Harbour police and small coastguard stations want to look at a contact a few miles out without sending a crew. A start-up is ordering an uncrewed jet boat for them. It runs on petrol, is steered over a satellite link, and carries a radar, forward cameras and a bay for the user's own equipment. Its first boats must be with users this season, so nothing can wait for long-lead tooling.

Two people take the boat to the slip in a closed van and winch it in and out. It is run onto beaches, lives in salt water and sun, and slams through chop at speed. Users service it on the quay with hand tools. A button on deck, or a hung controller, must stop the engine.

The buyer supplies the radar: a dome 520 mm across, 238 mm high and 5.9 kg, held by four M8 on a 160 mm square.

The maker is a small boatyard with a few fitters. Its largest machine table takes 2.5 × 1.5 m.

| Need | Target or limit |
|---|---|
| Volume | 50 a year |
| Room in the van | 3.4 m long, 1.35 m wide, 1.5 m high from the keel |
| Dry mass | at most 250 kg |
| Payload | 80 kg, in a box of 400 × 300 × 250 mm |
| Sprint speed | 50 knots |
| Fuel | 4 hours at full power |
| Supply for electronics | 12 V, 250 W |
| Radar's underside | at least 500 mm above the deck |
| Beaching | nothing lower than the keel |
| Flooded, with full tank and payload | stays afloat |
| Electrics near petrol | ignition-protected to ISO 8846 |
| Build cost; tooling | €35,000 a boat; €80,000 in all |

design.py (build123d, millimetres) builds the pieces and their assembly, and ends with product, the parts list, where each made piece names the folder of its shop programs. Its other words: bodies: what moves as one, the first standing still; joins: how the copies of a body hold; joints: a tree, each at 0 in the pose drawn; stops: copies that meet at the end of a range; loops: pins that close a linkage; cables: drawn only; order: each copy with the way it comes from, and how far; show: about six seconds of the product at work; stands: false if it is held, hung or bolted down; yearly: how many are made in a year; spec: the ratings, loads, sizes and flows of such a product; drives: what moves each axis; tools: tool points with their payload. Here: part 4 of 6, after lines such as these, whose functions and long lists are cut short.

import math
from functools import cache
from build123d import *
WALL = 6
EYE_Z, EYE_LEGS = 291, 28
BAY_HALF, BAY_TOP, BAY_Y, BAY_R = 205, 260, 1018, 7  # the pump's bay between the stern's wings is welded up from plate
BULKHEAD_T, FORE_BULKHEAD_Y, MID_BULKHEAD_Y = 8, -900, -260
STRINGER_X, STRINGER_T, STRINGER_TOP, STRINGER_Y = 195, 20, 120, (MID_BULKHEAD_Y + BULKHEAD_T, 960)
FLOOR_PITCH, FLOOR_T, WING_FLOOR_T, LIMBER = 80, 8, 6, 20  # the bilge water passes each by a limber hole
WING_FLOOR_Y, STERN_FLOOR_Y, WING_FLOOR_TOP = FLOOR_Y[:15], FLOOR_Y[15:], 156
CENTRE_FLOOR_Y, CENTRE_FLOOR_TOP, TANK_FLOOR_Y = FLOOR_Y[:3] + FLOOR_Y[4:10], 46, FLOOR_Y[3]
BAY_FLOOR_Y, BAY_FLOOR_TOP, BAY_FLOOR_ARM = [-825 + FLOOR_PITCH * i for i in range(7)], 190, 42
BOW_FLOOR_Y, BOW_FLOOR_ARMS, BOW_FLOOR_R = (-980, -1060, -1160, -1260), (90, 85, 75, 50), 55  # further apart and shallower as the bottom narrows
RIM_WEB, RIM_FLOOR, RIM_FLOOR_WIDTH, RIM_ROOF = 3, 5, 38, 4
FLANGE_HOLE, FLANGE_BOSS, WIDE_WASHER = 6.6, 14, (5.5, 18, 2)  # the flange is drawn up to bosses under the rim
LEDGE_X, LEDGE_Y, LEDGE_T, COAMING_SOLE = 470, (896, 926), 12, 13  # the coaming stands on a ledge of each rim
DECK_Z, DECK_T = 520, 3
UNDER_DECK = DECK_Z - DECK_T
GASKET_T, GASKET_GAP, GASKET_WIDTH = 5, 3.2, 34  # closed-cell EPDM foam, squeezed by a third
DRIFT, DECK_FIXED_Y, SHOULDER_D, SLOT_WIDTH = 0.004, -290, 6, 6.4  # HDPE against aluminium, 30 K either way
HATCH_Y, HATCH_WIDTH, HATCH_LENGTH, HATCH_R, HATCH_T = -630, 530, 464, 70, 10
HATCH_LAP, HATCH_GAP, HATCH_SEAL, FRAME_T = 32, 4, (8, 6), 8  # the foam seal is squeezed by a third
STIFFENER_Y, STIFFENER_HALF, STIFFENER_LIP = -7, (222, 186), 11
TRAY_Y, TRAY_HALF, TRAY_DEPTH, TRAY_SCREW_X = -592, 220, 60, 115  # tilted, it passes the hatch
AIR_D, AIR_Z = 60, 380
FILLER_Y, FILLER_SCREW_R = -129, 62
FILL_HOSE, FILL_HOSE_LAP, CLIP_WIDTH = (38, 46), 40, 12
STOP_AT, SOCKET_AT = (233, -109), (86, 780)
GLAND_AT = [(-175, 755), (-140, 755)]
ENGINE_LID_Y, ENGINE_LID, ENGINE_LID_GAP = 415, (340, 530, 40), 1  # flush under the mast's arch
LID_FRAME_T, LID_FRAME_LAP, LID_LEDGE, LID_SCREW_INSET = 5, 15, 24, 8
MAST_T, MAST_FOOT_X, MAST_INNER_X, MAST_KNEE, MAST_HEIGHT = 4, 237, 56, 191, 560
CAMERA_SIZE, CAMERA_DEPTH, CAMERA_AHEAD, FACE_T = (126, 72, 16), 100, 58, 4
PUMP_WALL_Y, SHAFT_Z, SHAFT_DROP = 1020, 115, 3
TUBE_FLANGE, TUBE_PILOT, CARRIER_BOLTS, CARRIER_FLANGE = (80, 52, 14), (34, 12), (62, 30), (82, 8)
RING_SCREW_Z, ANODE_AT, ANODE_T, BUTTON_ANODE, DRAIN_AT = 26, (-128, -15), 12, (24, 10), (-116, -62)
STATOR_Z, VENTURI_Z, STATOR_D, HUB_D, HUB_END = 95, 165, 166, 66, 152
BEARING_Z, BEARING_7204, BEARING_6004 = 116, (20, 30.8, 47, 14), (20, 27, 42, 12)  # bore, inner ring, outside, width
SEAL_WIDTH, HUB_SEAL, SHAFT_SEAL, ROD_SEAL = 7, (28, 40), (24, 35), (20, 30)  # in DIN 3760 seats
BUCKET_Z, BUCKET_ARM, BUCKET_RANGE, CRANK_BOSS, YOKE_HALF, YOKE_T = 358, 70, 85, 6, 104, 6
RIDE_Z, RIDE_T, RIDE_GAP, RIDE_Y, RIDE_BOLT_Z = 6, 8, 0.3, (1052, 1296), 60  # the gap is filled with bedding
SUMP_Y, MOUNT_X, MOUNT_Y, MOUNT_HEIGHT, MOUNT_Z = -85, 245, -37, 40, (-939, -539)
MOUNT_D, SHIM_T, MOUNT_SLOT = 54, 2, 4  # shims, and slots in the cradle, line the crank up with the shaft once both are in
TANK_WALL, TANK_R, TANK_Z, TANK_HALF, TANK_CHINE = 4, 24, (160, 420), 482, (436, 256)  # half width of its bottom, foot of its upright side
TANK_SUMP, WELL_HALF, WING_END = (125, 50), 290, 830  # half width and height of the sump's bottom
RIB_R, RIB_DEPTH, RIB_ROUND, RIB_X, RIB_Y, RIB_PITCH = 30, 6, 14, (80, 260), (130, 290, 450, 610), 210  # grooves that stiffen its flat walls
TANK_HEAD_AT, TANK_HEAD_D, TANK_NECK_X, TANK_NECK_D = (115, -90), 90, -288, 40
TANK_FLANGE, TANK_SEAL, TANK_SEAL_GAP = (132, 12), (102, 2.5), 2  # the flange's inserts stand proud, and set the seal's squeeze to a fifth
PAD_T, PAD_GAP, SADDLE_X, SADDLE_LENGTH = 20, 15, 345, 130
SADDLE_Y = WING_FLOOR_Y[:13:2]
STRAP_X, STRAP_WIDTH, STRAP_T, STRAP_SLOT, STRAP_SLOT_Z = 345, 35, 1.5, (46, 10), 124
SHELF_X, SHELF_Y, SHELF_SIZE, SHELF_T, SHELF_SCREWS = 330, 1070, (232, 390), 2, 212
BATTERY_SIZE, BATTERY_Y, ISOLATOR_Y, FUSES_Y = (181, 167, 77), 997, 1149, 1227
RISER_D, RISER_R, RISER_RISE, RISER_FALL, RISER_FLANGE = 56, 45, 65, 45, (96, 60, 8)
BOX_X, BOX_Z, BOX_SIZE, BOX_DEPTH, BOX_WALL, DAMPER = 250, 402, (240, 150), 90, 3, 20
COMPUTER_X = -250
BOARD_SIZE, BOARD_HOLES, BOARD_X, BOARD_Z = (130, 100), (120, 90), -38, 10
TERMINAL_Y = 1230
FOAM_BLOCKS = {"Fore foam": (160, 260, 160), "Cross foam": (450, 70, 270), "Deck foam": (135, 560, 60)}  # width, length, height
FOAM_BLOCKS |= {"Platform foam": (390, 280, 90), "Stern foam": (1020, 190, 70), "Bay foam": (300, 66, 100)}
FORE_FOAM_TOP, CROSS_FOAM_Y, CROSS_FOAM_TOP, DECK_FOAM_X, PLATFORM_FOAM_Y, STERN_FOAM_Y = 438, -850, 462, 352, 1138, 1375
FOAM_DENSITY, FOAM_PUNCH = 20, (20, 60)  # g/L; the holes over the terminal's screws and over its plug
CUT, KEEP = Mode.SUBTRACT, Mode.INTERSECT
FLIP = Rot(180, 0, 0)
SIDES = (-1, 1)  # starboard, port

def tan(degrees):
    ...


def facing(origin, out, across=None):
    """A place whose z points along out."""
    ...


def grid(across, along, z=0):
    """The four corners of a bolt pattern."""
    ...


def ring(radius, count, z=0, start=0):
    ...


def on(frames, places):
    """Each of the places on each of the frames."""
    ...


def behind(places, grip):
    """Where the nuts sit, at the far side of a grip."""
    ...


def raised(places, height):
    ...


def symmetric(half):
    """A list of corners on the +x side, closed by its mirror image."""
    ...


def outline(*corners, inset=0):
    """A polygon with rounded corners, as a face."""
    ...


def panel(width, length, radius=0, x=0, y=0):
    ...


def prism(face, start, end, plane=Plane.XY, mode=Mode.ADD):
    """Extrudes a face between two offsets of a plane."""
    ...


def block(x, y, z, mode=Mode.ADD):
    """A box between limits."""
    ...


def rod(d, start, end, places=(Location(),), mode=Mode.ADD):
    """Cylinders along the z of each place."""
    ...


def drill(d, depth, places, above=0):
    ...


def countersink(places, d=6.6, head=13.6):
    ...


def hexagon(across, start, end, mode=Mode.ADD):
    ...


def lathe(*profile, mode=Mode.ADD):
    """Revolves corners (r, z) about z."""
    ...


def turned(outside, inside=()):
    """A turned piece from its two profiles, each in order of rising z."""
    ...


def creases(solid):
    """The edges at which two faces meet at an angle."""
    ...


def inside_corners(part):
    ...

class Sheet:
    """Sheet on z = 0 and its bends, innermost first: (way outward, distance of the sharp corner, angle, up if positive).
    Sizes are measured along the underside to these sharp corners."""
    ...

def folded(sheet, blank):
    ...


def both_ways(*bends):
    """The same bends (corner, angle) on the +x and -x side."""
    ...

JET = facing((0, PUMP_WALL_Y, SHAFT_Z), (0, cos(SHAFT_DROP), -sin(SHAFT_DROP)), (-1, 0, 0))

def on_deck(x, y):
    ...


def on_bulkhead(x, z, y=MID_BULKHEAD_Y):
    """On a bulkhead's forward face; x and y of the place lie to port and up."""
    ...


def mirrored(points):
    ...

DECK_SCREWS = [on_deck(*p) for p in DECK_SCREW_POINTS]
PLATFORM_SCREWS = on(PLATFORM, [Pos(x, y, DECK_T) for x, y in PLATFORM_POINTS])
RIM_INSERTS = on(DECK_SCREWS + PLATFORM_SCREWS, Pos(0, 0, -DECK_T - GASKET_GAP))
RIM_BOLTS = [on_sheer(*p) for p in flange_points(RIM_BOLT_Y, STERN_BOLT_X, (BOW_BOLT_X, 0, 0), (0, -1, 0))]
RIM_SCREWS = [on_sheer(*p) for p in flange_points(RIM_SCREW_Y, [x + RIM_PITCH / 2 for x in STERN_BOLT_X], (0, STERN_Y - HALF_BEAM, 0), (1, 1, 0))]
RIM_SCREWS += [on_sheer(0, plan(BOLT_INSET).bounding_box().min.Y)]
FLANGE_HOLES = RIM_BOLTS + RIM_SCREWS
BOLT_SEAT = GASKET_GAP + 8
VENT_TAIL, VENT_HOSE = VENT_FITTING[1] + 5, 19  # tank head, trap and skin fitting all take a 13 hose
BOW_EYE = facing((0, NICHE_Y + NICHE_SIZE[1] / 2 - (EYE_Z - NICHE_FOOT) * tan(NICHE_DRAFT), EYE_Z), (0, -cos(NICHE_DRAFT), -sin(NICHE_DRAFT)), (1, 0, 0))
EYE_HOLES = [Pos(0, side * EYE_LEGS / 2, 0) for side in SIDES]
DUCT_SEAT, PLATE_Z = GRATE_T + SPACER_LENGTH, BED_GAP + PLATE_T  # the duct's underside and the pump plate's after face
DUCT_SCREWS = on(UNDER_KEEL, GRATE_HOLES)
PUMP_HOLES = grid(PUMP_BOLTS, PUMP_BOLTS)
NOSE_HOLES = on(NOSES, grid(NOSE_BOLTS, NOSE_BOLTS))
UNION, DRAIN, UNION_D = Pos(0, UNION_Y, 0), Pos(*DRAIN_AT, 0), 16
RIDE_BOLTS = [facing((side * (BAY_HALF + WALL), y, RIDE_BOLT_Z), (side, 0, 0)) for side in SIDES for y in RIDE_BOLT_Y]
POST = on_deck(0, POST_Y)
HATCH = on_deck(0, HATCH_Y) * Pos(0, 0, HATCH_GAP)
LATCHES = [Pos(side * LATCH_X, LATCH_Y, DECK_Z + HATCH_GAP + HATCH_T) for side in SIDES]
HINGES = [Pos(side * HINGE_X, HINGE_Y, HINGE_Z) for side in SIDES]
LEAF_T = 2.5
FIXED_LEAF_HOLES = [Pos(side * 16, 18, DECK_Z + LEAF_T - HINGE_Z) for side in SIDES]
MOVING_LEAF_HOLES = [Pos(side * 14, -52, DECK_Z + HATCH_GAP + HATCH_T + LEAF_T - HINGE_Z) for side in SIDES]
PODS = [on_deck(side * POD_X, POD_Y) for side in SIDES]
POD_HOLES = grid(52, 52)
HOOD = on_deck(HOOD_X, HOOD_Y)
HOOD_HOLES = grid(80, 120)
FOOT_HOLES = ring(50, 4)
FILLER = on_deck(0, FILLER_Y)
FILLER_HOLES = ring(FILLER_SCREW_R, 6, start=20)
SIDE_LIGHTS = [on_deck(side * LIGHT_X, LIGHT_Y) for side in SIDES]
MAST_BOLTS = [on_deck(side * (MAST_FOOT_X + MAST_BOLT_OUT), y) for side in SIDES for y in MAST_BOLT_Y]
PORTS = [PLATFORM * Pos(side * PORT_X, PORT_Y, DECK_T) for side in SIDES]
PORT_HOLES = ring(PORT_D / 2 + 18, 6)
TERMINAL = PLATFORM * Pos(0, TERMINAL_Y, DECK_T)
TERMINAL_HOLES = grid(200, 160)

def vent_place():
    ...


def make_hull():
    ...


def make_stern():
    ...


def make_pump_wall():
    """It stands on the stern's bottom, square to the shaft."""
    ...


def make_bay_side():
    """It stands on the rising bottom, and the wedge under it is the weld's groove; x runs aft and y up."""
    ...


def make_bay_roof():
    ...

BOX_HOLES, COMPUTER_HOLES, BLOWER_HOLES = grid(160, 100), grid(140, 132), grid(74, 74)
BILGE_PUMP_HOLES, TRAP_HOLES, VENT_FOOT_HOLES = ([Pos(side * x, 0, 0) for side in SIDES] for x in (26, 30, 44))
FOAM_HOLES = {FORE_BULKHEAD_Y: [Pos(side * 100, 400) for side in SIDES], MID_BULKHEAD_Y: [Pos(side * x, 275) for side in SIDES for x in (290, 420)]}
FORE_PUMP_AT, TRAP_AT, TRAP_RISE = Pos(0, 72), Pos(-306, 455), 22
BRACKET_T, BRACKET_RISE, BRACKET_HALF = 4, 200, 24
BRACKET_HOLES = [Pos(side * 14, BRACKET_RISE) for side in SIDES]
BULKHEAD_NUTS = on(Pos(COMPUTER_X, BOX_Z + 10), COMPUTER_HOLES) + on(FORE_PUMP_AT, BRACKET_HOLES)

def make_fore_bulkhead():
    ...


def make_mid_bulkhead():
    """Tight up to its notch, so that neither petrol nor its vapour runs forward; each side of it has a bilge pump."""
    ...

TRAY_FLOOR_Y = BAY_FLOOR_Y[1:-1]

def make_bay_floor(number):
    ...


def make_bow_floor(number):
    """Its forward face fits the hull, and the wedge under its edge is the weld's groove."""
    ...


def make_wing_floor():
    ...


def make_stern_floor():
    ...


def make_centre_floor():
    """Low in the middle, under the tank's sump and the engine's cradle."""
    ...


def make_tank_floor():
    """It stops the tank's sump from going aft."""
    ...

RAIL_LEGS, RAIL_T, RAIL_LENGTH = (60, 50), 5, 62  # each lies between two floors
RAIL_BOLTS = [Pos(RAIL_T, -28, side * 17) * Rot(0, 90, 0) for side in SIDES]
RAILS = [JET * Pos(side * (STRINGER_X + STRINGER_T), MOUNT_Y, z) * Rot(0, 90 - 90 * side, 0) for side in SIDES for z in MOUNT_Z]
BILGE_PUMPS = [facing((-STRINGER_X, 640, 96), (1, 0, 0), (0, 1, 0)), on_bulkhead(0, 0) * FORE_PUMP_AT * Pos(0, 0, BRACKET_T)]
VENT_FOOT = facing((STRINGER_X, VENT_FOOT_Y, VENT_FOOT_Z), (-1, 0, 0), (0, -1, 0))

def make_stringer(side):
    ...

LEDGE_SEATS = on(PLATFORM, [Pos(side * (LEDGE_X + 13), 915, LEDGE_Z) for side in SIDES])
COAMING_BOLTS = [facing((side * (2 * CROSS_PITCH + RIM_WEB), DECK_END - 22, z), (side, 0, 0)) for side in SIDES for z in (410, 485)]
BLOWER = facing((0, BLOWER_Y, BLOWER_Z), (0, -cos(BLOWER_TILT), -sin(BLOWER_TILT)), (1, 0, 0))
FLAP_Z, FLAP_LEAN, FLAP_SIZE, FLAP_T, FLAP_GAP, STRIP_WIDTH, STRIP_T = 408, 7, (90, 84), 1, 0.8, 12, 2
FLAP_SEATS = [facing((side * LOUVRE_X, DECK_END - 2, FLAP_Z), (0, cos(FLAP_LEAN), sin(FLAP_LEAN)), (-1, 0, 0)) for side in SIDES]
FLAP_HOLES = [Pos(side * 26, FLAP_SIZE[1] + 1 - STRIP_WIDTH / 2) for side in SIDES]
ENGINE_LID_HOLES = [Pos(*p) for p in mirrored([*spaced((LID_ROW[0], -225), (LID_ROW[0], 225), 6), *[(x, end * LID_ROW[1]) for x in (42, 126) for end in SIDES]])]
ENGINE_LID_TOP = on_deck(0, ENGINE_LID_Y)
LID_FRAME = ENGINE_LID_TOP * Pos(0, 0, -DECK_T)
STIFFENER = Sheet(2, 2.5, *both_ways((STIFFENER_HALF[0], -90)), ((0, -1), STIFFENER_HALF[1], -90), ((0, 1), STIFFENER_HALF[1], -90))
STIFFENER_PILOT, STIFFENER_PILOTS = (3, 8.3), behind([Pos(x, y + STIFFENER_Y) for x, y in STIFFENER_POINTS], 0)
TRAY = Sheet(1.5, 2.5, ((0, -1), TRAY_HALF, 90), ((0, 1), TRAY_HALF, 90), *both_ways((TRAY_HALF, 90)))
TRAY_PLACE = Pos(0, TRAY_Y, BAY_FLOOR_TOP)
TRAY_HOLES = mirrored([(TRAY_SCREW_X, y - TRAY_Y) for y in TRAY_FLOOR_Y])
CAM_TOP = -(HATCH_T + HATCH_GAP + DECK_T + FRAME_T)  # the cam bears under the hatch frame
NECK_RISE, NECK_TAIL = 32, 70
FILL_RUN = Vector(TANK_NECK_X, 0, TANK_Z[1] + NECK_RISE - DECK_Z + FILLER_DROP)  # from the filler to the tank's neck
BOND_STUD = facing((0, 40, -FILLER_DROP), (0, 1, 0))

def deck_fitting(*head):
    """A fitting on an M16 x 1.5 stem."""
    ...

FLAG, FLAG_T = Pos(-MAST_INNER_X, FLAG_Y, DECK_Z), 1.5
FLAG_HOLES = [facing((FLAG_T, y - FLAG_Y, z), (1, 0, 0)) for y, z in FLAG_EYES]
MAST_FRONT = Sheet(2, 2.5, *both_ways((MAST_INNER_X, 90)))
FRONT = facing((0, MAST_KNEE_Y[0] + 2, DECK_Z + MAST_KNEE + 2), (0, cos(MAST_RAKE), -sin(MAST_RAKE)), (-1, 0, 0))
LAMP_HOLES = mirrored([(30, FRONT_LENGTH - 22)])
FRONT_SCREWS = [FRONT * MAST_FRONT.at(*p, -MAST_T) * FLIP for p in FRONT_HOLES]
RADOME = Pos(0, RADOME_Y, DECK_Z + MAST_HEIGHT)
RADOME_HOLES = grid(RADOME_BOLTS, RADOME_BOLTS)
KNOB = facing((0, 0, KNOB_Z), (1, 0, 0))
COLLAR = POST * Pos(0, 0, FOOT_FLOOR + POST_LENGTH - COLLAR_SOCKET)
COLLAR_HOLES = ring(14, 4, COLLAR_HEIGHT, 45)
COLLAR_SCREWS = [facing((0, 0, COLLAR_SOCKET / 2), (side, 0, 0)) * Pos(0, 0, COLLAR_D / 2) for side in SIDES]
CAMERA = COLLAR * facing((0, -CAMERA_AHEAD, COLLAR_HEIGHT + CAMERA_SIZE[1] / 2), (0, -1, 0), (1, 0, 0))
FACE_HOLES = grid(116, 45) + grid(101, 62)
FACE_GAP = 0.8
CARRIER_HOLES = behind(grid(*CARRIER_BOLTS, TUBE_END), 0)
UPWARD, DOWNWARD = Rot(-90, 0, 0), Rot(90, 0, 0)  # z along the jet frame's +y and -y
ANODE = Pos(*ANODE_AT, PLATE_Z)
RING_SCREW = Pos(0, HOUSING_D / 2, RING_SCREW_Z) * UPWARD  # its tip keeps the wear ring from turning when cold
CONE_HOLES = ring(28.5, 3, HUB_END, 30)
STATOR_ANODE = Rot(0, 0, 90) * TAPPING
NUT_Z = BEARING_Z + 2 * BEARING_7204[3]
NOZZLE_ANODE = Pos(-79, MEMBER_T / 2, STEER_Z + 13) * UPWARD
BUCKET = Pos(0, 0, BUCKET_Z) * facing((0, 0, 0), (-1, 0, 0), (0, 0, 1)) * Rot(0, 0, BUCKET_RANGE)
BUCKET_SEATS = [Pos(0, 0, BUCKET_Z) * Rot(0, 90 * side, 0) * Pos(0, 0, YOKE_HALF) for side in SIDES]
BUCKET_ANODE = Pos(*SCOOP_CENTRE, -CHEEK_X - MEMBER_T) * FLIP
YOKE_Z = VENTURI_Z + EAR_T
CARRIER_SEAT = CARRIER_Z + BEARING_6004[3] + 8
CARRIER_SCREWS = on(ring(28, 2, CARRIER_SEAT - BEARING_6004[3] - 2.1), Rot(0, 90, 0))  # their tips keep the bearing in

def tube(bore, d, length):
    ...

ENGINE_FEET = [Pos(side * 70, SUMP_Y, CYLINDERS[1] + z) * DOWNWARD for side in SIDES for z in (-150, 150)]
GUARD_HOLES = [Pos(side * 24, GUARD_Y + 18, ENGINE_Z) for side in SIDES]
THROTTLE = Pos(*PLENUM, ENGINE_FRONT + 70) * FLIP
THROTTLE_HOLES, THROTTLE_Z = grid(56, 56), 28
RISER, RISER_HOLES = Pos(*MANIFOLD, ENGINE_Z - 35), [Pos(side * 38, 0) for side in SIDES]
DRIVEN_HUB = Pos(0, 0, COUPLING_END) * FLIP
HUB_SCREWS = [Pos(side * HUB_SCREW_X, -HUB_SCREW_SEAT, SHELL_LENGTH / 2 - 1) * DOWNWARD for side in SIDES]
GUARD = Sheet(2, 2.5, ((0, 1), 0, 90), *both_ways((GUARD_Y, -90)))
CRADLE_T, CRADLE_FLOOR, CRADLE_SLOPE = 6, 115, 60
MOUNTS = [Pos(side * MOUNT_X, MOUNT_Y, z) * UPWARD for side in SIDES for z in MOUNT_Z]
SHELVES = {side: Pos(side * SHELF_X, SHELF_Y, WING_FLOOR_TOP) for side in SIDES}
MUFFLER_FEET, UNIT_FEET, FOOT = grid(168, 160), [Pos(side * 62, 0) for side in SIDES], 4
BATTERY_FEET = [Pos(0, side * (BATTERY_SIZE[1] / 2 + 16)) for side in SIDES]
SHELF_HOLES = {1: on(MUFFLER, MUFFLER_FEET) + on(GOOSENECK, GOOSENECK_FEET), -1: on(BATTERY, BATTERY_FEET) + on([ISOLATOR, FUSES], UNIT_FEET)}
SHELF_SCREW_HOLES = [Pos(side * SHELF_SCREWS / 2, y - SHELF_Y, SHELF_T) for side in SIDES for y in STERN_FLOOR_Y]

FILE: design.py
BATTERY_POSTS = [Pos(side * 68, BATTERY_SIZE[1] / 2, 56) * UPWARD for side in SIDES]


def make_battery():
    with BuildPart() as battery:
        prism(panel(*BATTERY_SIZE[:2], 4), 0, BATTERY_SIZE[2])
        fillet(battery.edges().group_by(Axis.Z)[-1], 3)
        rod(14, 0, 10, BATTERY_POSTS)
    return battery.part


HOLD_DOWN_X, HOLD_DOWN_Y = BATTERY_SIZE[1] / 2 + 0.3, BATTERY_SIZE[0] / 2 + 0.3
HOLD_DOWN = Sheet(2, 2.5, ((0, -1), HOLD_DOWN_Y, -90), ((0, 1), HOLD_DOWN_Y, -90), *both_ways((HOLD_DOWN_X, -90), (HOLD_DOWN_X + BATTERY_SIZE[2], 90)))


def hold_down_blank():
    eye = BATTERY_FEET[1].position.Y + BATTERY_SIZE[2]
    with BuildSketch() as blank:
        add(HOLD_DOWN.outline(*symmetric([(20, -HOLD_DOWN_Y - 20, 5), (20, -25, 5), (eye + 10, -25, 5), (eye + 10, 25, 5), (20, 25, 5), (20, HOLD_DOWN_Y + 20, 5)])))
        HOLD_DOWN.pierce(6.6, mirrored([(eye, 0)]))
    return blank.face()


def make_hold_down():
    return folded(HOLD_DOWN, hold_down_blank())


def make_isolator():
    with BuildPart() as isolator:
        prism(panel(144, 56, 8), 0, FOOT)
        prism(panel(96, 56, 8), FOOT, 44)
        rod(30, 44, 56)
        rod(10, 44, 60, [Pos(side * 34, -12) for side in SIDES])
        prism(panel(20, 14, 2, -34, 16), 44, 56)  # the bilge pumps' fuse
        rod(6.6, 0, FOOT, UNIT_FEET, CUT)
    return isolator.part


MINUS_STUDS = [Pos(x, -22, 36) for x in (38, 14, -10)]


def make_fuse_block():
    with BuildPart() as fuses:
        prism(panel(144, 66, 8), 0, FOOT)
        prism(panel(104, 66, 6), FOOT, 26)
        for i in range(8):
            prism(panel(5, 19, x=12 * i - 42), 26, 38)
        prism(panel(64, 10, 2, 14, -22), 26, 28)  # minus bar
        rod(6, -8, 0, MINUS_STUDS)
        rod(6.6, 0, FOOT, UNIT_FEET, CUT)
    return fuses.part


def make_bilge_pump():
    upright = Pos(0, 0, 42) * UPWARD
    with BuildPart() as pump:
        prism(panel(70, 30, 5), 0, 12)
        rod(62, -64, 40, [upright])
        rod(19, 0, 52, [Pos(0, 10, 42) * Rot(0, 90, 0)])
        for turn in (0, 60, 120):
            rod(6, -40, 40, [upright * Rot(0, 0, turn) * Pos(0, 0, -58) * UPWARD], CUT)
        rod(5, 0, 11, BILGE_PUMP_HOLES, CUT)
    return pump.part


def make_pump_bracket():
    """Two screws under the hatch hold it; it lifts out with the forward pump."""
    foot, top = BILGE_PUMP_HOLES[1].position.X + 10, BRACKET_RISE + 10
    with BuildPart() as bracket:
        prism(outline(*symmetric([(foot, -15, 5), (foot, 15, 5), (BRACKET_HALF, 30, 10), (BRACKET_HALF, top, 5)])), 0, BRACKET_T)
        prism(panel(BRACKET_HALF, BRACKET_RISE - 50, 10, y=BRACKET_RISE / 2), 0, BRACKET_T, mode=CUT)
        rod(5.5, 0, BRACKET_T, BRACKET_HOLES + BILGE_PUMP_HOLES, CUT)
        countersink(behind(BILGE_PUMP_HOLES, 0), 5.5, 11.4)
    return bracket.part


def make_vent_foot():
    """It holds the blower's hose just above the bilge water."""
    upright = [Pos(0, 0, AIR_D / 2 + 7) * UPWARD]
    with BuildPart() as foot:
        prism(panel(104, 20, 5), 0, 10)
        rod(AIR_D, -15, 40, upright)
        rod(AIR_D - 5, -15, 40, upright, CUT)
        rod(6, 0, 10, VENT_FOOT_HOLES, CUT)
    return foot.part


TANK_Y = (MID_BULKHEAD_Y + BULKHEAD_T + PAD_GAP, TANK_FLOOR_Y - FLOOR_T / 2 - PAD_GAP)  # the part across the boat


def tank_body(wall):
    (bottom, top), (sump, low) = TANK_Z, TANK_SUMP
    section = outline(*symmetric([(sump, low), (sump + 45, bottom), (TANK_CHINE[0], bottom), (TANK_HALF, TANK_CHINE[1]), (TANK_HALF, top)]), inset=wall)
    with BuildPart() as body:
        prism(section, -TANK_Y[0] - wall, wall - WING_END, Plane.XZ)
        block((-WELL_HALF - wall, WELL_HALF + wall), (TANK_Y[1] - wall, WING_END), (0, DECK_Z), CUT)
        fillet(inside_corners(body.part), TANK_R + wall)
        fillet(creases(body.part), TANK_R - wall)
        out = RIB_R - RIB_DEPTH
        across = [Pos(0, (a + b) / 2, top + out) * Rot(0, 90, 0) for a, b in zip(RIB_Y, RIB_Y[1:])]
        along = [Pos(i * RIB_PITCH, 0, top + out) * UPWARD for i in (-1, 0, 1)]
        upright = [Pos(side * x, y) for side in SIDES for x in (TANK_HALF + out, WELL_HALF - out) for y in RIB_Y]
        upright += [Pos(side * x, TANK_Y[0] - out) for side in SIDES for x in RIB_X] + [Pos(side * RIB_X[0], TANK_Y[1] + out) for side in SIDES]
        rod(2 * (RIB_R + wall), -2 * TANK_HALF, 2 * TANK_HALF, across + along + upright, CUT)
        fillet(creases(body.part), RIB_ROUND - wall)
    return body.part


TANK_MOUTH, TANK_NECK = Pos(*TANK_HEAD_AT, TANK_Z[1]), Pos(TANK_NECK_X, FILLER_Y, TANK_Z[1])
TANK_SEAT = TANK_MOUTH * Pos(0, 0, TANK_FLANGE[1])
TANK_HEAD = TANK_SEAT * Pos(0, 0, TANK_SEAL_GAP)
TANK_HEAD_HOLES = ring(58, 6, start=30)
NECK_OUTLET = facing((0, 0, NECK_RISE), -FILL_RUN)
HEAD_OUTLETS = {"fuel": facing((-20, 20, 18), (0, 1, 0)), "lead": facing((20, 20, 18), (0, 1, 0)), "vent": facing((-20, -20, 18), (0, -1, 0))}


def make_tank():
    outside, inside = tank_body(0), tank_body(TANK_WALL)
    with BuildPart() as tank:
        add(outside)
        add(inside, mode=CUT)
        drill(TANK_HEAD_D + 6, 10, [TANK_MOUTH], 1)
        drill(TANK_NECK_D, 10, [TANK_NECK], 1)
    return tank.part


def make_tank_flange():
    """Its six blind inserts are moulded in."""
    d, height = TANK_FLANGE
    bore, spigot = TANK_HEAD_D / 2 + 0.5, TANK_HEAD_D / 2 + 2.8
    with BuildPart() as flange:
        lathe((bore, -TANK_WALL), (spigot, -TANK_WALL), (spigot, 0), (d / 2, 0), (d / 2, height), (bore, height))
        rod(10, height, height + TANK_SEAL_GAP, TANK_HEAD_HOLES)
        drill(5, 10, raised(TANK_HEAD_HOLES, height + TANK_SEAL_GAP))
    return flange.part


def make_tank_neck():
    r = TANK_NECK_D / 2 - 0.2
    with BuildPart() as neck:
        lathe((0, -TANK_WALL), (r, -TANK_WALL), (r, 0), (34, 0), (34, 5), (23, 5), (23, 56, 10), (0, 56))
        rod(FILL_HOSE[0], 0, NECK_TAIL, [NECK_OUTLET])
        rod(33, -TANK_WALL, 49, mode=CUT)
        rod(31, 0, NECK_TAIL, [NECK_OUTLET], CUT)
    return neck.part


def make_tank_gasket():
    with BuildPart() as gasket:
        rod(TANK_SEAL[0], 0, TANK_SEAL[1])
        rod(TANK_HEAD_D + 1, 0, TANK_SEAL[1], mode=CUT)
    return gasket.part


def make_tank_head():
    """Vent, level sender and pump on one flange; the pump stands in the sump."""
    foot = TANK_SUMP[1] + TANK_WALL + 5 - TANK_HEAD.position.Z
    with BuildPart() as head:
        lathe((0, -20), (TANK_HEAD_D / 2, -20), (TANK_HEAD_D / 2, 0), (TANK_FLANGE[0] / 2, 0), (TANK_FLANGE[0] / 2, 4), (0, 4))
        rod(12, foot + 100, -20, [Pos(-28, 0)])
        rod(30, foot, foot + 110, [Pos(-28, 0)])
        for name, outlet in HEAD_OUTLETS.items():
            rod(16, -15, 8, [Pos(outlet.position)])
            rod(VENT_TAIL if name == "vent" else 8, 0, 28, [outlet])
        rod(5.5, 0, 4, TANK_HEAD_HOLES, CUT)
    return head.part


def make_tank_pad():
    """Foam ahead of the sump and behind it, squeezed by a quarter; it takes up the tank's tolerance and swelling."""
    with BuildPart() as pad:
        prism(panel(220, STRINGER_TOP + 30, 6, y=(STRINGER_TOP + 30) / 2), -PAD_T, 0)
        prism(panel(80, 160, 10), -PAD_T, 0, mode=CUT)
    return pad.part


def make_tank_saddle(thick=WING_FLOOR_T):
    """Rubber trim on a floor's edge, which it grips."""
    back = TANK_Z[0] - WING_FLOOR_TOP
    with BuildPart() as saddle:
        prism(panel(thick + 5, 14 + back, 2, y=(back - 14) / 2), -SADDLE_LENGTH / 2, SADDLE_LENGTH / 2, Plane.YZ)
        block((-SADDLE_LENGTH, SADDLE_LENGTH), (0.2 - thick / 2, thick / 2 - 0.2), (-20, 0), CUT)
    return saddle.part


def make_tank_strap():
    """Webbing round a wing and through the slots of the floors under it; it gives as the tank swells."""
    bottom, top = TANK_Z
    under = STRAP_SLOT_Z + STRAP_SLOT[1] / 2 - 0.1

    def round_end(end, floor):
        """Where the run from a floor's slot, tangent to the tank's lower edge, meets the plane of the tank's end."""
        run, rise = abs(floor - end) - TANK_R, bottom + TANK_R - under
        slope = math.atan2(rise, run) - math.asin(TANK_R / math.hypot(run, rise))
        return (end, under + abs(floor - end) * math.tan(slope), TANK_R)

    first, last = SADDLE_Y[0] - WING_FLOOR_T / 2, SADDLE_Y[-1] + WING_FLOOR_T / 2
    loop = [(TANK_Y[0], top, TANK_R), round_end(TANK_Y[0], first), (first - 1, under, 2), (last + 1, under, 2), round_end(WING_END, last), (WING_END, top, TANK_R)]
    with BuildPart() as strap:
        prism(outline(*loop, inset=-STRAP_T) - outline(*loop), -STRAP_WIDTH / 2, STRAP_WIDTH / 2, Plane.YZ)
        prism(panel(STRAP_WIDTH + 16, 110, 6, y=WING_END - 130), top + 0.5, top + 26)  # ratchet
    return strap.part


SIDE_FOAM_Y = (MID_BULKHEAD_Y - 370, MID_BULKHEAD_Y)
SIDE_FOAM = [(TRAY_HALF + 12, 200), (430, 226), (452, 252), (452, 320), (TRAY_HALF + 12, 320)]
BOW_FOAM, BOW_FOAM_HALF, BOW_FOAM_TAPER = [(0, 295), (0, 455), (-350, 385), (-350, 345)], 265, 18  # it hangs over the bow's floors
FOAM_PILOT = (4.5, 56)
BOW_FOAM_PILOTS = behind(on(on_bulkhead(0, 0, 0), FOAM_HOLES[FORE_BULKHEAD_Y]), 0)
SIDE_FOAM_PILOTS = [facing((p.position.X, side * (SIDE_FOAM_Y[1] - SIDE_FOAM_Y[0]) / 2, p.position.Y), (0, side, 0)) for side in SIDES for p in FOAM_HOLES[MID_BULKHEAD_Y][2:]]


def make_side_foam():
    half = (SIDE_FOAM_Y[1] - SIDE_FOAM_Y[0]) / 2
    with BuildPart() as foam:
        prism(outline(*SIDE_FOAM), -half, half, Plane.XZ)
        drill(*FOAM_PILOT, SIDE_FOAM_PILOTS)
    return foam.part


def make_bow_foam():
    with BuildPart() as foam:
        prism(outline(*BOW_FOAM), -300, 300, Plane.YZ)
        prism(outline(*symmetric([(BOW_FOAM_HALF - 400 * tan(BOW_FOAM_TAPER), -400), (BOW_FOAM_HALF, 0)])), 0, 500, mode=KEEP)
        drill(*FOAM_PILOT, BOW_FOAM_PILOTS)
    return foam.part


FORE_FOAM_X = (FOAM_BLOCKS["Cross foam"][0] + FOAM_BLOCKS["Fore foam"][0]) / 2
FORE_FOAMS = [Pos(side * FORE_FOAM_X, SIDE_FOAM_Y[0] - FOAM_BLOCKS["Fore foam"][1] / 2, FORE_FOAM_TOP) for side in SIDES]
DECK_FOAMS = [Pos(side * DECK_FOAM_X, ENGINE_LID_Y, UNDER_DECK) for side in SIDES]
BAY_FOAMS = [Pos(0, y + FLOOR_PITCH / 2, BAY_FLOOR_TOP) for y in TRAY_FLOOR_Y[:-1]]  # they hang under the tray, between its floors; the bilge water passes below


def make_foam_block(name, y=None):
    """A plain block below its top face. One that lies at y under the platform is punched for the terminal's screws and plug."""
    width, length, height = FOAM_BLOCKS[name]
    with BuildPart() as foam:
        prism(panel(width, length), -height, 0)
        if y:
            for d, places in zip(FOAM_PUNCH, (TERMINAL_HOLES, Location())):
                drill(d, height, on(Pos(0, TERMINAL_Y - y), places))
    return foam.part


def make_skin_fitting(thread, bore, flange):
    return turned([(bore / 2 + 2.5, -50), (bore / 2 + 2.5, -26), (thread / 2, -24), (thread / 2, 0), (flange / 2, 0), (flange / 2, 3, 2)], [(bore / 2, -50), (bore / 2, 3)])


def make_fitting_nut(thread, height=8):
    with BuildPart() as nut:
        rod(thread + 12, 0, 2)
        hexagon(thread + 6, 2, height)
        rod(thread, 0, height, mode=CUT)
    return nut.part


TRAP_PORTS = [Pos(0, TRAP_RISE, -12) * FLIP, Pos(0, -TRAP_RISE, 48)]  # to the tank, to the skin fitting


def make_vent_trap():
    """Its float shuts the vent against any water that passes the hose's loop."""
    with BuildPart() as trap:
        prism(panel(76, 16, 5), 0, 12)
        rod(44, -32, 32, [Pos(0, 0, 26) * UPWARD])
        rod(VENT_TAIL, -22, 18, TRAP_PORTS)
        rod(5, 0, 11, TRAP_HOLES, CUT)
    return trap.part


def make_bow_eye():
    with BuildLine(Plane.YZ) as path:
        Polyline((-EYE_LEGS / 2, -24), (-EYE_LEGS / 2, 16))
        ThreePointArc((-EYE_LEGS / 2, 16), (0, 16 + EYE_LEGS / 2), (EYE_LEGS / 2, 16))
        Polyline((EYE_LEGS / 2, 16), (EYE_LEGS / 2, -24))
    with BuildPart() as eye:
        with BuildSketch(Plane.XY.offset(-24)), Locations(EYE_HOLES[0]):
            Circle(4)
        sweep(path=path.wire())
        rod(16, 0, 3, EYE_HOLES)
    return eye.part


def make_eye_backing():
    with BuildPart() as backing:
        prism(panel(26, EYE_LEGS + 24, 6), 0, FRAME_T)
        rod(8.5, 0, FRAME_T, EYE_HOLES, CUT)
    return backing.part


# ================================================================ Electronics

BOX = on_bulkhead(BOX_X, BOX_Z) * Pos(0, 0, DAMPER)
COMPUTER = on_bulkhead(COMPUTER_X, BOX_Z + 10)
BOARD, AUTOPILOT, DRIVER = Pos(BOARD_X, 0, BOARD_Z), Pos(68, 29, BOARD_Z), Pos(68, -29, BOARD_Z)
MODULE_SIZE, MODULE_HOLES, BOARD_T = (72, 46), grid(64, 38), 1.6
BOX_BOSSES = on(BOARD, grid(*BOARD_HOLES)) + on([AUTOPILOT, DRIVER], MODULE_HOLES)
LID_HOLES = [Pos(x * (BOX_SIZE[0] / 2 - 6), y * (BOX_SIZE[1] / 2 - 6), BOX_DEPTH) for x in (-1, 0, 1) for y in SIDES]
BOX_ENTRIES = [facing((side * BOX_SIZE[0] / 2, y, z), (side, 0, 0)) for side, z in ((1, 66), (-1, 42), (-1, 72)) for y in (-45, -15, 15, 45)]
BOX_GLANDS, BOX_SOCKETS = BOX_ENTRIES[:6], BOX_ENTRIES[6:]  # one lead each; the deck's leads have plugs
BOX_GASKET_T, LID_GAP, LID_T = 2, 1.6, 2


def make_control_box():
    width, height = BOX_SIZE
    with BuildPart() as box:
        prism(panel(width, height, 6), 0, BOX_DEPTH)
        prism(panel(width - 2 * BOX_WALL, height - 2 * BOX_WALL, 3), BOX_WALL, BOX_DEPTH - 4, mode=CUT)
        prism(panel(width - 12, height - 12, 3), BOX_WALL, BOX_DEPTH, mode=CUT)
        rod(11, -12, 0, LID_HOLES)
        rod(9, BOX_WALL - BOARD_Z, 0, BOX_BOSSES)
        drill(5, 9, LID_HOLES)
        drill(4, 7, BOX_BOSSES)
        drill(16.3, BOX_WALL, BOX_ENTRIES)
        rod(5.5, 0, BOX_WALL, BOX_HOLES, CUT)
    return box.part


def make_box_socket():
    """With its keyed plug in it."""
    with BuildPart() as socket:
        lathe((0, -11), (8, -11), (8, 0), (10.5, 0), (10.5, 4), (8, 4), (8, 8), (10, 8), (10, 22), (6, 30), (0, 30))
    return socket.part


def make_box_lid():
    with BuildPart() as lid:
        prism(panel(*BOX_SIZE, 6), 0, LID_T)
        drill(4.5, BOX_DEPTH, LID_HOLES)
    return lid.part


def make_box_gasket():
    with BuildPart() as gasket:
        prism(panel(*BOX_SIZE, 6) - panel(BOX_SIZE[0] - 24, BOX_SIZE[1] - 24, 3), 0, BOX_GASKET_T)
        drill(4.5, BOX_DEPTH, LID_HOLES)
    return gasket.part


def make_board():
    with BuildPart() as board:
        prism(panel(*BOARD_SIZE), 0, BOARD_T)
        rod(3.2, 0, BOARD_T, grid(*BOARD_HOLES), CUT)
    return board.part


def make_module(height):
    with BuildPart() as module:
        prism(panel(*MODULE_SIZE, 3), 0, BOARD_T)
        prism(panel(54, 44, 3), BOARD_T, height)
        rod(3.2, 0, BOARD_T, MODULE_HOLES, CUT)
    return module.part


def make_computer():
    with BuildPart() as computer:
        prism(panel(180, 116, 8), 0, 60)
        for i in range(11):
            block((15 * i - 79, 15 * i - 71), (-60, 60), (46, 60), CUT)
        prism(panel(180, 148, 8), 0, FOOT)  # wall-mounting ears
        rod(5.5, 0, FOOT, COMPUTER_HOLES, CUT)
    return computer.part


def make_blower():
    with BuildPart() as blower:
        prism(panel(90, 90, 8), 0, FOOT)
        lathe((0, FOOT), (42, FOOT), (42, 80, 10), (AIR_D / 2, 95), (AIR_D / 2, 125), (0, 125))
        rod(AIR_D - 5, 0, 125, mode=CUT)
        rod(28, 20, 80)
        block((-29, 29), (-2, 2), (20, 40))
        rod(5.5, 0, FOOT, BLOWER_HOLES, CUT)
    return blower.part


def make_terminal():
    with BuildPart() as terminal:
        prism(panel(259, 298, 14), 0, 38)
        fillet(terminal.edges().group_by(Axis.Z)[-1], 5)
        rod(20, -16, 0)
        rod(5, 0, 12, TERMINAL_HOLES, CUT)
    return terminal.part


def make_antenna():
    with BuildPart() as antenna:
        deck_fitting((26, 0), (26, 22, 8), (0, 22))
    return antenna.part


# ================================================================ Standard parts

HEADS = {"ISO7380": {3: (5.7, 1.65), 4: (7.6, 2.2), 5: (9.5, 2.75), 6: (10.5, 3.3)}, "ISO4762": {3: (5.5, 3), 4: (7, 4), 5: (8.5, 5), 6: (10, 6), 8: (13, 8)}}
HEXAGONS = {
    "ISO4017": {6: (10, 4), 8: (13, 5.3), 10: (16, 6.4)},
    "ISO7040": {5: (8, 6.2), 6: (10, 7), 8: (13, 9.2), 10: (16, 11.4)},
    "ISO4032": {8: (13, 6.8)},
    "ISO4035": {16: (24, 8)},
}
WASHERS = {5: (5.3, 10, 1), 6: (6.4, 12, 1.6), 8: (8.4, 16, 1.6), 10: (10.5, 20, 2), 16: (17, 30, 3)}
CLINCH_NUTS = {5: (6.4, 8.7, 2), 6: (8.7, 11, 4)}
BLIND_NUTS = {4: (5.4, 0.9, 8, 10), 5: (8, 7, 15, 4)}  # closed at the back: diameter and length of the shank, flange, height


@cache
def make_standard(name):
    kind, size = name.split()[:2]
    d, length = (float(v) for v in (size.lstrip("M") + "x0").split("x")[:2])
    r = d / 2
    with BuildPart() as part:
        if kind in HEADS:
            across, height = HEADS[kind][d]
            crown = [(across / 2, 0.3), (across * 0.41, height * 0.64, across * 0.3), (across * 0.24, height)] if kind == "ISO7380" else [(across / 2, height, d / 10)]
            lathe((0, -length), (r, -length), (r, 0), (across / 2, 0), *crown, (0, height))
            hexagon(d * (0.6 if kind == "ISO7380" else 0.8), height * 0.4, height, CUT)
        elif kind == "ISO10642":
            lathe((0, -length), (r, -length), (r, -0.62 * d), (1.12 * d, 0), (0, 0))
            hexagon(d * 2 / 3, -0.4 * d, 0, CUT)
        elif kind == "TAPPING":
            lathe((0, -length), (r, -length), (r, 0), (0.95 * d, 0), (0.95 * d, 0.83 * d, r * 0.7), (0, 0.83 * d))
        elif kind in HEXAGONS:
            across, height = HEXAGONS[kind][d]
            hexagon(across, 0, height)
            rod(d, -length, 0) if kind == "ISO4017" else rod(d, 0, height, mode=CUT)
        elif kind == "ISO7089":
            add(tube(*WASHERS[d]))
        elif kind == "ISO7094":
            add(tube(*WIDE_WASHER))
        elif kind == "SHOULDER":
            seat = -DECK_T - GASKET_GAP
            lathe((0, seat - length), (r, seat - length), (r, seat), (SHOULDER_D / 2, seat), (SHOULDER_D / 2, 0), (5.25, 0), (5.25, 0.3), (4.3, 1.8, 3), (2.5, 2.8), (0, 2.8))
            hexagon(3, 0.8, 2.8, CUT)
        elif kind == "BLIND":
            shank, grip, across, height = BLIND_NUTS[d]
            lathe((r, -grip), (shank / 2, -grip), (shank / 2, 0), (across / 2, 0), (across / 2, 1.5), (r + 1.2, 1.5), (r + 1.2, height), (0, height), (0, height - 1), (r, height - 1))
        elif kind == "INSERT":
            lathe((r, 0), (r + 0.5, 0), (r + 0.5, -length), (r, -length))
        elif kind == "CLINCH":
            shank, across, height = CLINCH_NUTS[d]
            lathe((r, -0.9), (shank / 2, -0.9), (shank / 2, 0), (across / 2, 0), (across / 2, height), (r, height))
        elif kind == "GLAND":
            lathe((5, -8), (r, -8), (r, 0), (7.6, 0), (7.6, 5.5), (10.6, 5.5), (10.6, 19), (7, 25), (5, 25))
            hexagon(19, 0, 3.5)
            rod(10, -8, 25, mode=CUT)
    return part.part


def in_jet(places):
    return on(JET, places)


FORE_BULKHEAD, MID_BULKHEAD = on_bulkhead(0, 0, FORE_BULKHEAD_Y), on_bulkhead(0, 0)
DAMPERS = on(on_bulkhead(BOX_X, BOX_Z), BOX_HOLES)
PUMP_BRACKET = MID_BULKHEAD * FORE_PUMP_AT
AFT_PUMP_SCREWS = behind(on(BILGE_PUMPS[0], BILGE_PUMP_HOLES), STRINGER_T)
TRAP = FORE_BULKHEAD * TRAP_AT
SHELF_FEET = [p for side in SIDES for p in SHELF_HOLES[side]]
STOP, SOCKET = on_deck(*STOP_AT), on_deck(*SOCKET_AT)
DECK_GLANDS = [on_deck(*p) for p in GLAND_AT]
RAIL_GRIP = RAIL_T + STRINGER_T
STIFFENER_PLACE = HATCH * Pos(0, STIFFENER_Y, -STIFFENER.thick)
BUTTON_ANODES = in_jet([STATOR_ANODE, NOZZLE_ANODE, BUCKET * BUCKET_ANODE])
VENT = vent_place()
SEATING = 0.3  # sealant under a nut on the curved skin

# Name: standard part and its places, each with z toward the side that it comes from. Screws, nuts and washers are stainless, but for the glands' nuts.
# Each seam of the rim, and each fitting and screw that passes the skin, is bedded in sealant; each thread without
# a nylon ring is locked with compound. Neither is drawn
FIXINGS = {
    "Bow eye nut": ("ISO7040 M8", behind(on(BOW_EYE, EYE_HOLES), WALL + FRAME_T)),
    "Duct screw": ("ISO10642 M6x25", DUCT_SCREWS),
    "Actuator screw": ("ISO4762 M6x30", in_jet(raised(NOSE_HOLES, PLATE_Z))),
    "Pump bolt": ("ISO4762 M8x200", in_jet(raised(PUMP_HOLES, YOKE_Z + YOKE_T))),
    "Ring screw": ("ISO4762 M5x10", [JET * RING_SCREW]),
    "Carrier screw": ("ISO4762 M4x10", in_jet(CARRIER_SCREWS)),
    "Carrier bolt": ("ISO4762 M6x20", in_jet(raised(CARRIER_HOLES, CARRIER_FLANGE[1]))),
    "Anode screw": ("ISO4762 M6x20", in_jet(raised([ANODE], ANODE_T))),
    "Button anode screw": ("ISO4762 M6x16", raised(BUTTON_ANODES, BUTTON_ANODE[1])),
    "Shaft washer": ("ISO7089 M16", [JET * Pos(0, 0, NUT_Z)]),
    "Shaft nut": ("ISO4035 M16x1.5", [JET * Pos(0, 0, NUT_Z + WASHERS[16][2])]),
    "Union nut": ("ISO4035 M16x1.5", behind([JET * UNION], WALL)),
    "Cone screw": ("ISO4762 M4x16", in_jet(raised(CONE_HOLES, 5))),
    "Yoke nut": ("ISO4032 M8", in_jet(behind(BUCKET_SEATS, YOKE_T))),
    "Ride plate nut": ("CLINCH M6", behind(RIDE_BOLTS, WALL + RIDE_GAP + RIDE_T)),
    "Ride plate washer": ("ISO7089 M6", RIDE_BOLTS),
    "Ride plate bolt": ("ISO4017 M6x25", raised(RIDE_BOLTS, 1.6)),
    "Rail bolt": ("ISO4017 M8x40", behind(on(RAILS, RAIL_BOLTS), RAIL_GRIP + 1.6)),
    "Rail washer": ("ISO7089 M8", behind(on(RAILS, RAIL_BOLTS), RAIL_GRIP)),
    "Rail nut": ("ISO7040 M8", on(RAILS, RAIL_BOLTS)),
    "Lower mount nut": ("ISO7040 M10", in_jet(behind(MOUNTS, RAIL_T))),
    "Upper mount nut": ("ISO7040 M10", in_jet(raised(MOUNTS, MOUNT_HEIGHT + SHIM_T + CRADLE_T))),
    "Engine bolt": ("ISO4017 M10x25", in_jet(raised(ENGINE_FEET, CRADLE_T))),
    "Throttle screw": ("ISO4762 M6x20", in_jet(raised(on(THROTTLE, THROTTLE_HOLES), 8))),
    "Riser bolt": ("ISO4762 M8x20", in_jet(raised(on(RISER, RISER_HOLES), RISER_FLANGE[2]))),
    "Guard screw": ("ISO4762 M6x12", in_jet(raised(GUARD_HOLES, GUARD.thick))),
    "Hub screw": ("ISO4762 M6x25", in_jet(on(DRIVEN_HUB, HUB_SCREWS))),
    "Shelf screw": ("TAPPING 3.9x25", [p for side in SIDES for p in on(SHELVES[side], SHELF_SCREW_HOLES)]),
    "Shelf clinch nut": ("CLINCH M6", behind(SHELF_FEET, SHELF_T)),
    "Hold-down screw": ("ISO4762 M6x12", raised(SHELF_FEET[:2], HOLD_DOWN.thick)),
    "Foot screw": ("ISO4762 M6x12", raised(SHELF_FEET[2:], FOOT)),
    "Bilge pump screw": ("ISO7380 M5x30", AFT_PUMP_SCREWS + behind(on(VENT_FOOT, VENT_FOOT_HOLES), STRINGER_T)),
    "Vent foot insert": ("INSERT M5x8", behind(on(VENT_FOOT, VENT_FOOT_HOLES), 0)),
    "Tank head screw": ("ISO4762 M5x12", raised(on(TANK_HEAD, TANK_HEAD_HOLES), 4)),
    "Foam screw": ("TAPPING 6.3x60", [p for y, holes in FOAM_HOLES.items() for p in behind(on(on_bulkhead(0, 0, y), holes), BULKHEAD_T)]),
    "Bulkhead nut": ("BLIND M5", behind(on(MID_BULKHEAD, BULKHEAD_NUTS), BULKHEAD_T)),
    "Bulkhead screw": ("ISO7380 M5x12", raised(on(COMPUTER, COMPUTER_HOLES), FOOT) + raised(on(PUMP_BRACKET, BRACKET_HOLES), BRACKET_T)),

    "Bracket screw": ("ISO10642 M5x12", behind(on(PUMP_BRACKET, BILGE_PUMP_HOLES), 0)),
    "Trap screw": ("ISO7380 M5x16", behind(on(TRAP, TRAP_HOLES), BULKHEAD_T)),
    "Damper washer": ("ISO7089 M5", behind(DAMPERS, BULKHEAD_T)),
    "Damper bolt": ("ISO7380 M5x16", behind(DAMPERS, BULKHEAD_T + 1)),
    "Damper screw": ("ISO7380 M5x10", raised(DAMPERS, DAMPER + BOX_WALL)),
    "Board insert": ("INSERT M3x5", on(BOX, BOX_BOSSES)),
    "Board screw": ("ISO7380 M3x6", raised(on(BOX, BOX_BOSSES), BOARD_T)),
    "Lid insert": ("INSERT M4x8", on(BOX, LID_HOLES)),
    "Lid screw": ("ISO7380 M4x10", raised(on(BOX, LID_HOLES), LID_GAP + LID_T)),
    "Box gland": ("GLAND M16", on(BOX, BOX_GLANDS)),
    "Box gland nut": ("ISO4035 M16x1.5", behind(on(BOX, BOX_ENTRIES), BOX_WALL)),
    "Rim insert": ("INSERT M5x8", RIM_INSERTS),
    "Rim bolt": ("ISO4762 M5x30", raised(RIM_BOLTS, BOLT_SEAT)),
    "Flange insert": ("INSERT M5x8", behind(RIM_SCREWS, 0)),
    "Flange screw": ("ISO7380 M5x16", behind(RIM_SCREWS, WALL + WIDE_WASHER[2])),
    "Rim washer": ("ISO7094 M5", behind(FLANGE_HOLES, WALL)),
    "Rim nut": ("ISO7040 M5", behind(RIM_BOLTS, WALL + WIDE_WASHER[2])),
    "Ledge insert": ("INSERT M5x8", LEDGE_SEATS),
    "Ledge screw": ("ISO4762 M5x12", raised(LEDGE_SEATS, COAMING_SOLE - 7)),
    "Coaming screw": ("ISO7380 M5x16", COAMING_BOLTS),
    "Coaming nut": ("ISO7040 M5", behind(COAMING_BOLTS, 2 * RIM_WEB)),
    "Blower insert": ("INSERT M5x8", on(BLOWER, BLOWER_HOLES)),
    "Blower screw": ("ISO7380 M5x12", raised(on(BLOWER, BLOWER_HOLES), FOOT)),
    "Flap insert": ("INSERT M4x8", on(FLAP_SEATS, FLAP_HOLES)),
    "Flap screw": ("ISO7380 M4x10", raised(on(FLAP_SEATS, FLAP_HOLES), FLAP_GAP + STRIP_T)),
    "Deck screw": ("SHOULDER M5x7", DECK_SCREWS),
    "Platform screw": ("SHOULDER M5x7", PLATFORM_SCREWS),
    "Terminal screw": ("ISO7380 M5x12", behind(on(TERMINAL, TERMINAL_HOLES), DECK_T)),
    "Tray screw": ("TAPPING 3.9x25", on(TRAY_PLACE, [Pos(x, y, TRAY.thick) for x, y in TRAY_HOLES])),
    "Stiffener screw": ("TAPPING 4.2x9.5", raised(on(HATCH, STIFFENER_PILOTS), STIFFENER.thick)),
    "Hinge screw": ("ISO7380 M5x12", on(HINGES, FIXED_LEAF_HOLES)),
    "Engine lid nut": ("BLIND M4", behind(on(LID_FRAME, ENGINE_LID_HOLES), LID_FRAME_T)),
    "Engine lid screw": ("ISO10642 M4x16", on(ENGINE_LID_TOP, ENGINE_LID_HOLES)),
    "Hatch screw": ("ISO7380 M5x20", on(HINGES, MOVING_LEAF_HOLES)),
    "Hatch washer": ("ISO7089 M5", behind(on(HINGES, MOVING_LEAF_HOLES), LEAF_T + HATCH_T)),
    "Hatch nut": ("ISO7040 M5", behind(on(HINGES, MOVING_LEAF_HOLES), LEAF_T + HATCH_T + 1)),
    "Cam screw": ("ISO7380 M6x10", behind(LATCHES, 5 - CAM_TOP)),
    "Pod insert": ("INSERT M4x8", behind(on(PODS, POD_HOLES), 0)),
    "Pod screw": ("ISO7380 M4x10", behind(on(PODS, POD_HOLES), DECK_T)),
    "Hood insert": ("INSERT M4x8", behind(on(HOOD, HOOD_HOLES), 0)),
    "Hood screw": ("ISO7380 M4x12", behind(on(HOOD, HOOD_HOLES), DECK_T + 4)),
    "Filler screw": ("ISO7380 M5x10", on(FILLER, FILLER_HOLES)),
    "Bond screw": ("ISO7380 M5x8", [FILLER * BOND_STUD]),
    "Deck gland": ("GLAND M16", DECK_GLANDS),
    "Stem nut": ("ISO4035 M16x1.5", behind([*PODS, *SIDE_LIGHTS, STOP, SOCKET, *DECK_GLANDS], DECK_T)),
    "Port screw": ("ISO7380 M5x16", raised(on(PORTS, PORT_HOLES), 5)),
    "Port nut": ("ISO7040 M5", behind(on(PORTS, PORT_HOLES), DECK_T)),
    "Flag screw": ("ISO7380 M5x16", behind(on(FLAG, FLAG_HOLES), FLAG_T + MAST_T)),
    "Flag washer": ("ISO7089 M5", on(FLAG, FLAG_HOLES)),
    "Flag nut": ("ISO7040 M5", raised(on(FLAG, FLAG_HOLES), 1)),
    "Mast screw": ("ISO7380 M6x16", raised(MAST_BOLTS, MAST_T)),
    "Front screw": ("ISO7380 M5x10", FRONT_SCREWS),
    "Front nut": ("CLINCH M5", behind(FRONT_SCREWS, MAST_T + MAST_FRONT.thick)),
    "Lamp screw": ("ISO7380 M5x12", [FRONT * Pos(*p, MAST_FRONT.thick) for p in LAMP_HOLES]),
    "Radome bolt": ("ISO4017 M8x20", behind(on(RADOME, RADOME_HOLES), MAST_T)),
    "Foot insert": ("INSERT M5x8", [*behind(on(POST, FOOT_HOLES), 0), POST * KNOB * Pos(0, 0, 33)]),
    "Camera foot screw": ("ISO7380 M5x12", behind(on(POST, FOOT_HOLES), 2 * DECK_T)),
    "Collar screw": ("ISO7380 M4x10", on(COLLAR, COLLAR_SCREWS)),
    "Housing insert": ("INSERT M4x6", behind(on(COLLAR, COLLAR_HOLES), 0)),
    "Housing screw": ("ISO7380 M4x10", behind(on(COLLAR, COLLAR_HOLES), 5)),
    "Face insert": ("INSERT M3x5", on(CAMERA, FACE_HOLES)),
    "Face screw": ("ISO7380 M3x10", raised(on(CAMERA, FACE_HOLES), FACE_GAP + FACE_T)),
}


def placed(places, piece):
    return [place * piece for place in places]


def fixings(name):
    return placed(FIXINGS[name][1], make_standard(FIXINGS[name][0]))


HUB_BEARINGS = [JET * Pos(0, 0, BEARING_Z + i * BEARING_7204[3]) for i in range(2)]  # back to back; either takes the full thrust
HUB_SEALS = on(JET * Pos(0, 0, STATOR_Z + 2 + SEAL_WIDTH), [FLIP, Location()])  # back to back: one lip toward the water, one toward the grease
CARRIER_BEARING = JET * Pos(0, 0, CARRIER_SEAT - BEARING_6004[3])
DRAIN_SEAT = JET * DRAIN * Pos(0, 0, PLATE_Z)


def on_floor(y, thick=FLOOR_T):
    return on_bulkhead(0, 0, y - thick / 2)


def both_wings(ys, thick=FLOOR_T):
    """A floor's places to port and, turned end for end, to starboard."""
    return [Pos(0, y) * Rot(0, 0, turn) * on_floor(0, thick) for turn in (0, 180) for y in ys]


BAY_SIDES = [facing((x, PUMP_WALL_Y, 0), (1, 0, 0), (0, 1, 0)) for x in (-BAY_HALF, BAY_HALF + WALL)]
SADDLES = [Pos(side * SADDLE_X, y, WING_FLOOR_TOP) for side in (1, -1) for y in SADDLE_Y]
TANK_PADS = [on_bulkhead(0, WALL, y) for y in (TANK_Y[0] - PAD_GAP, TANK_Y[1] + PAD_GAP - PAD_T)]

if __name__ == "__main__":
    assembly = Compound(children=[
        Location() * make_hull(),  # Hull-1
        Location() * make_stern(),  # Stern-1
        JET * make_pump_wall(),  # Pump wall-1
        *placed(BAY_SIDES, make_bay_side()),  # Bay side
        Pos(0, PUMP_WALL_Y, BAY_TOP + WALL) * make_bay_roof(),  # Bay roof-1
        FORE_BULKHEAD * make_fore_bulkhead(),  # Fore bulkhead-1
        MID_BULKHEAD * make_mid_bulkhead(),  # Mid bulkhead-1
        Pos(STRINGER_X, 0) * make_stringer(1),  # Port stringer-1
        Pos(-STRINGER_X, 0) * make_stringer(-1),  # Starboard stringer-1
        on_floor(BOW_FLOOR_Y[0]) * make_bow_floor(1),  # Bow floor 1-1
        on_floor(BOW_FLOOR_Y[1]) * make_bow_floor(2),  # Bow floor 2-1
        on_floor(BOW_FLOOR_Y[2]) * make_bow_floor(3),  # Bow floor 3-1
        on_floor(BOW_FLOOR_Y[3]) * make_bow_floor(4),  # Bow floor 4-1
        on_floor(BAY_FLOOR_Y[0]) * make_bay_floor(1),  # Bay floor 1-1
        on_floor(BAY_FLOOR_Y[1]) * make_bay_floor(2),  # Bay floor 2-1
        on_floor(BAY_FLOOR_Y[2]) * make_bay_floor(3),  # Bay floor 3-1
        on_floor(BAY_FLOOR_Y[3]) * make_bay_floor(4),  # Bay floor 4-1
        on_floor(BAY_FLOOR_Y[4]) * make_bay_floor(5),  # Bay floor 5-1
        on_floor(BAY_FLOOR_Y[5]) * make_bay_floor(6),  # Bay floor 6-1
        on_floor(BAY_FLOOR_Y[6]) * make_bay_floor(7),  # Bay floor 7-1
        on_floor(TANK_FLOOR_Y) * make_tank_floor(),  # Tank floor-1
        *placed([on_floor(y) for y in CENTRE_FLOOR_Y], make_centre_floor()),  # Centre floor
        *placed(both_wings(WING_FLOOR_Y, WING_FLOOR_T), make_wing_floor()),  # Wing floor
        *placed(both_wings(STERN_FLOOR_Y), make_stern_floor()),  # Stern floor
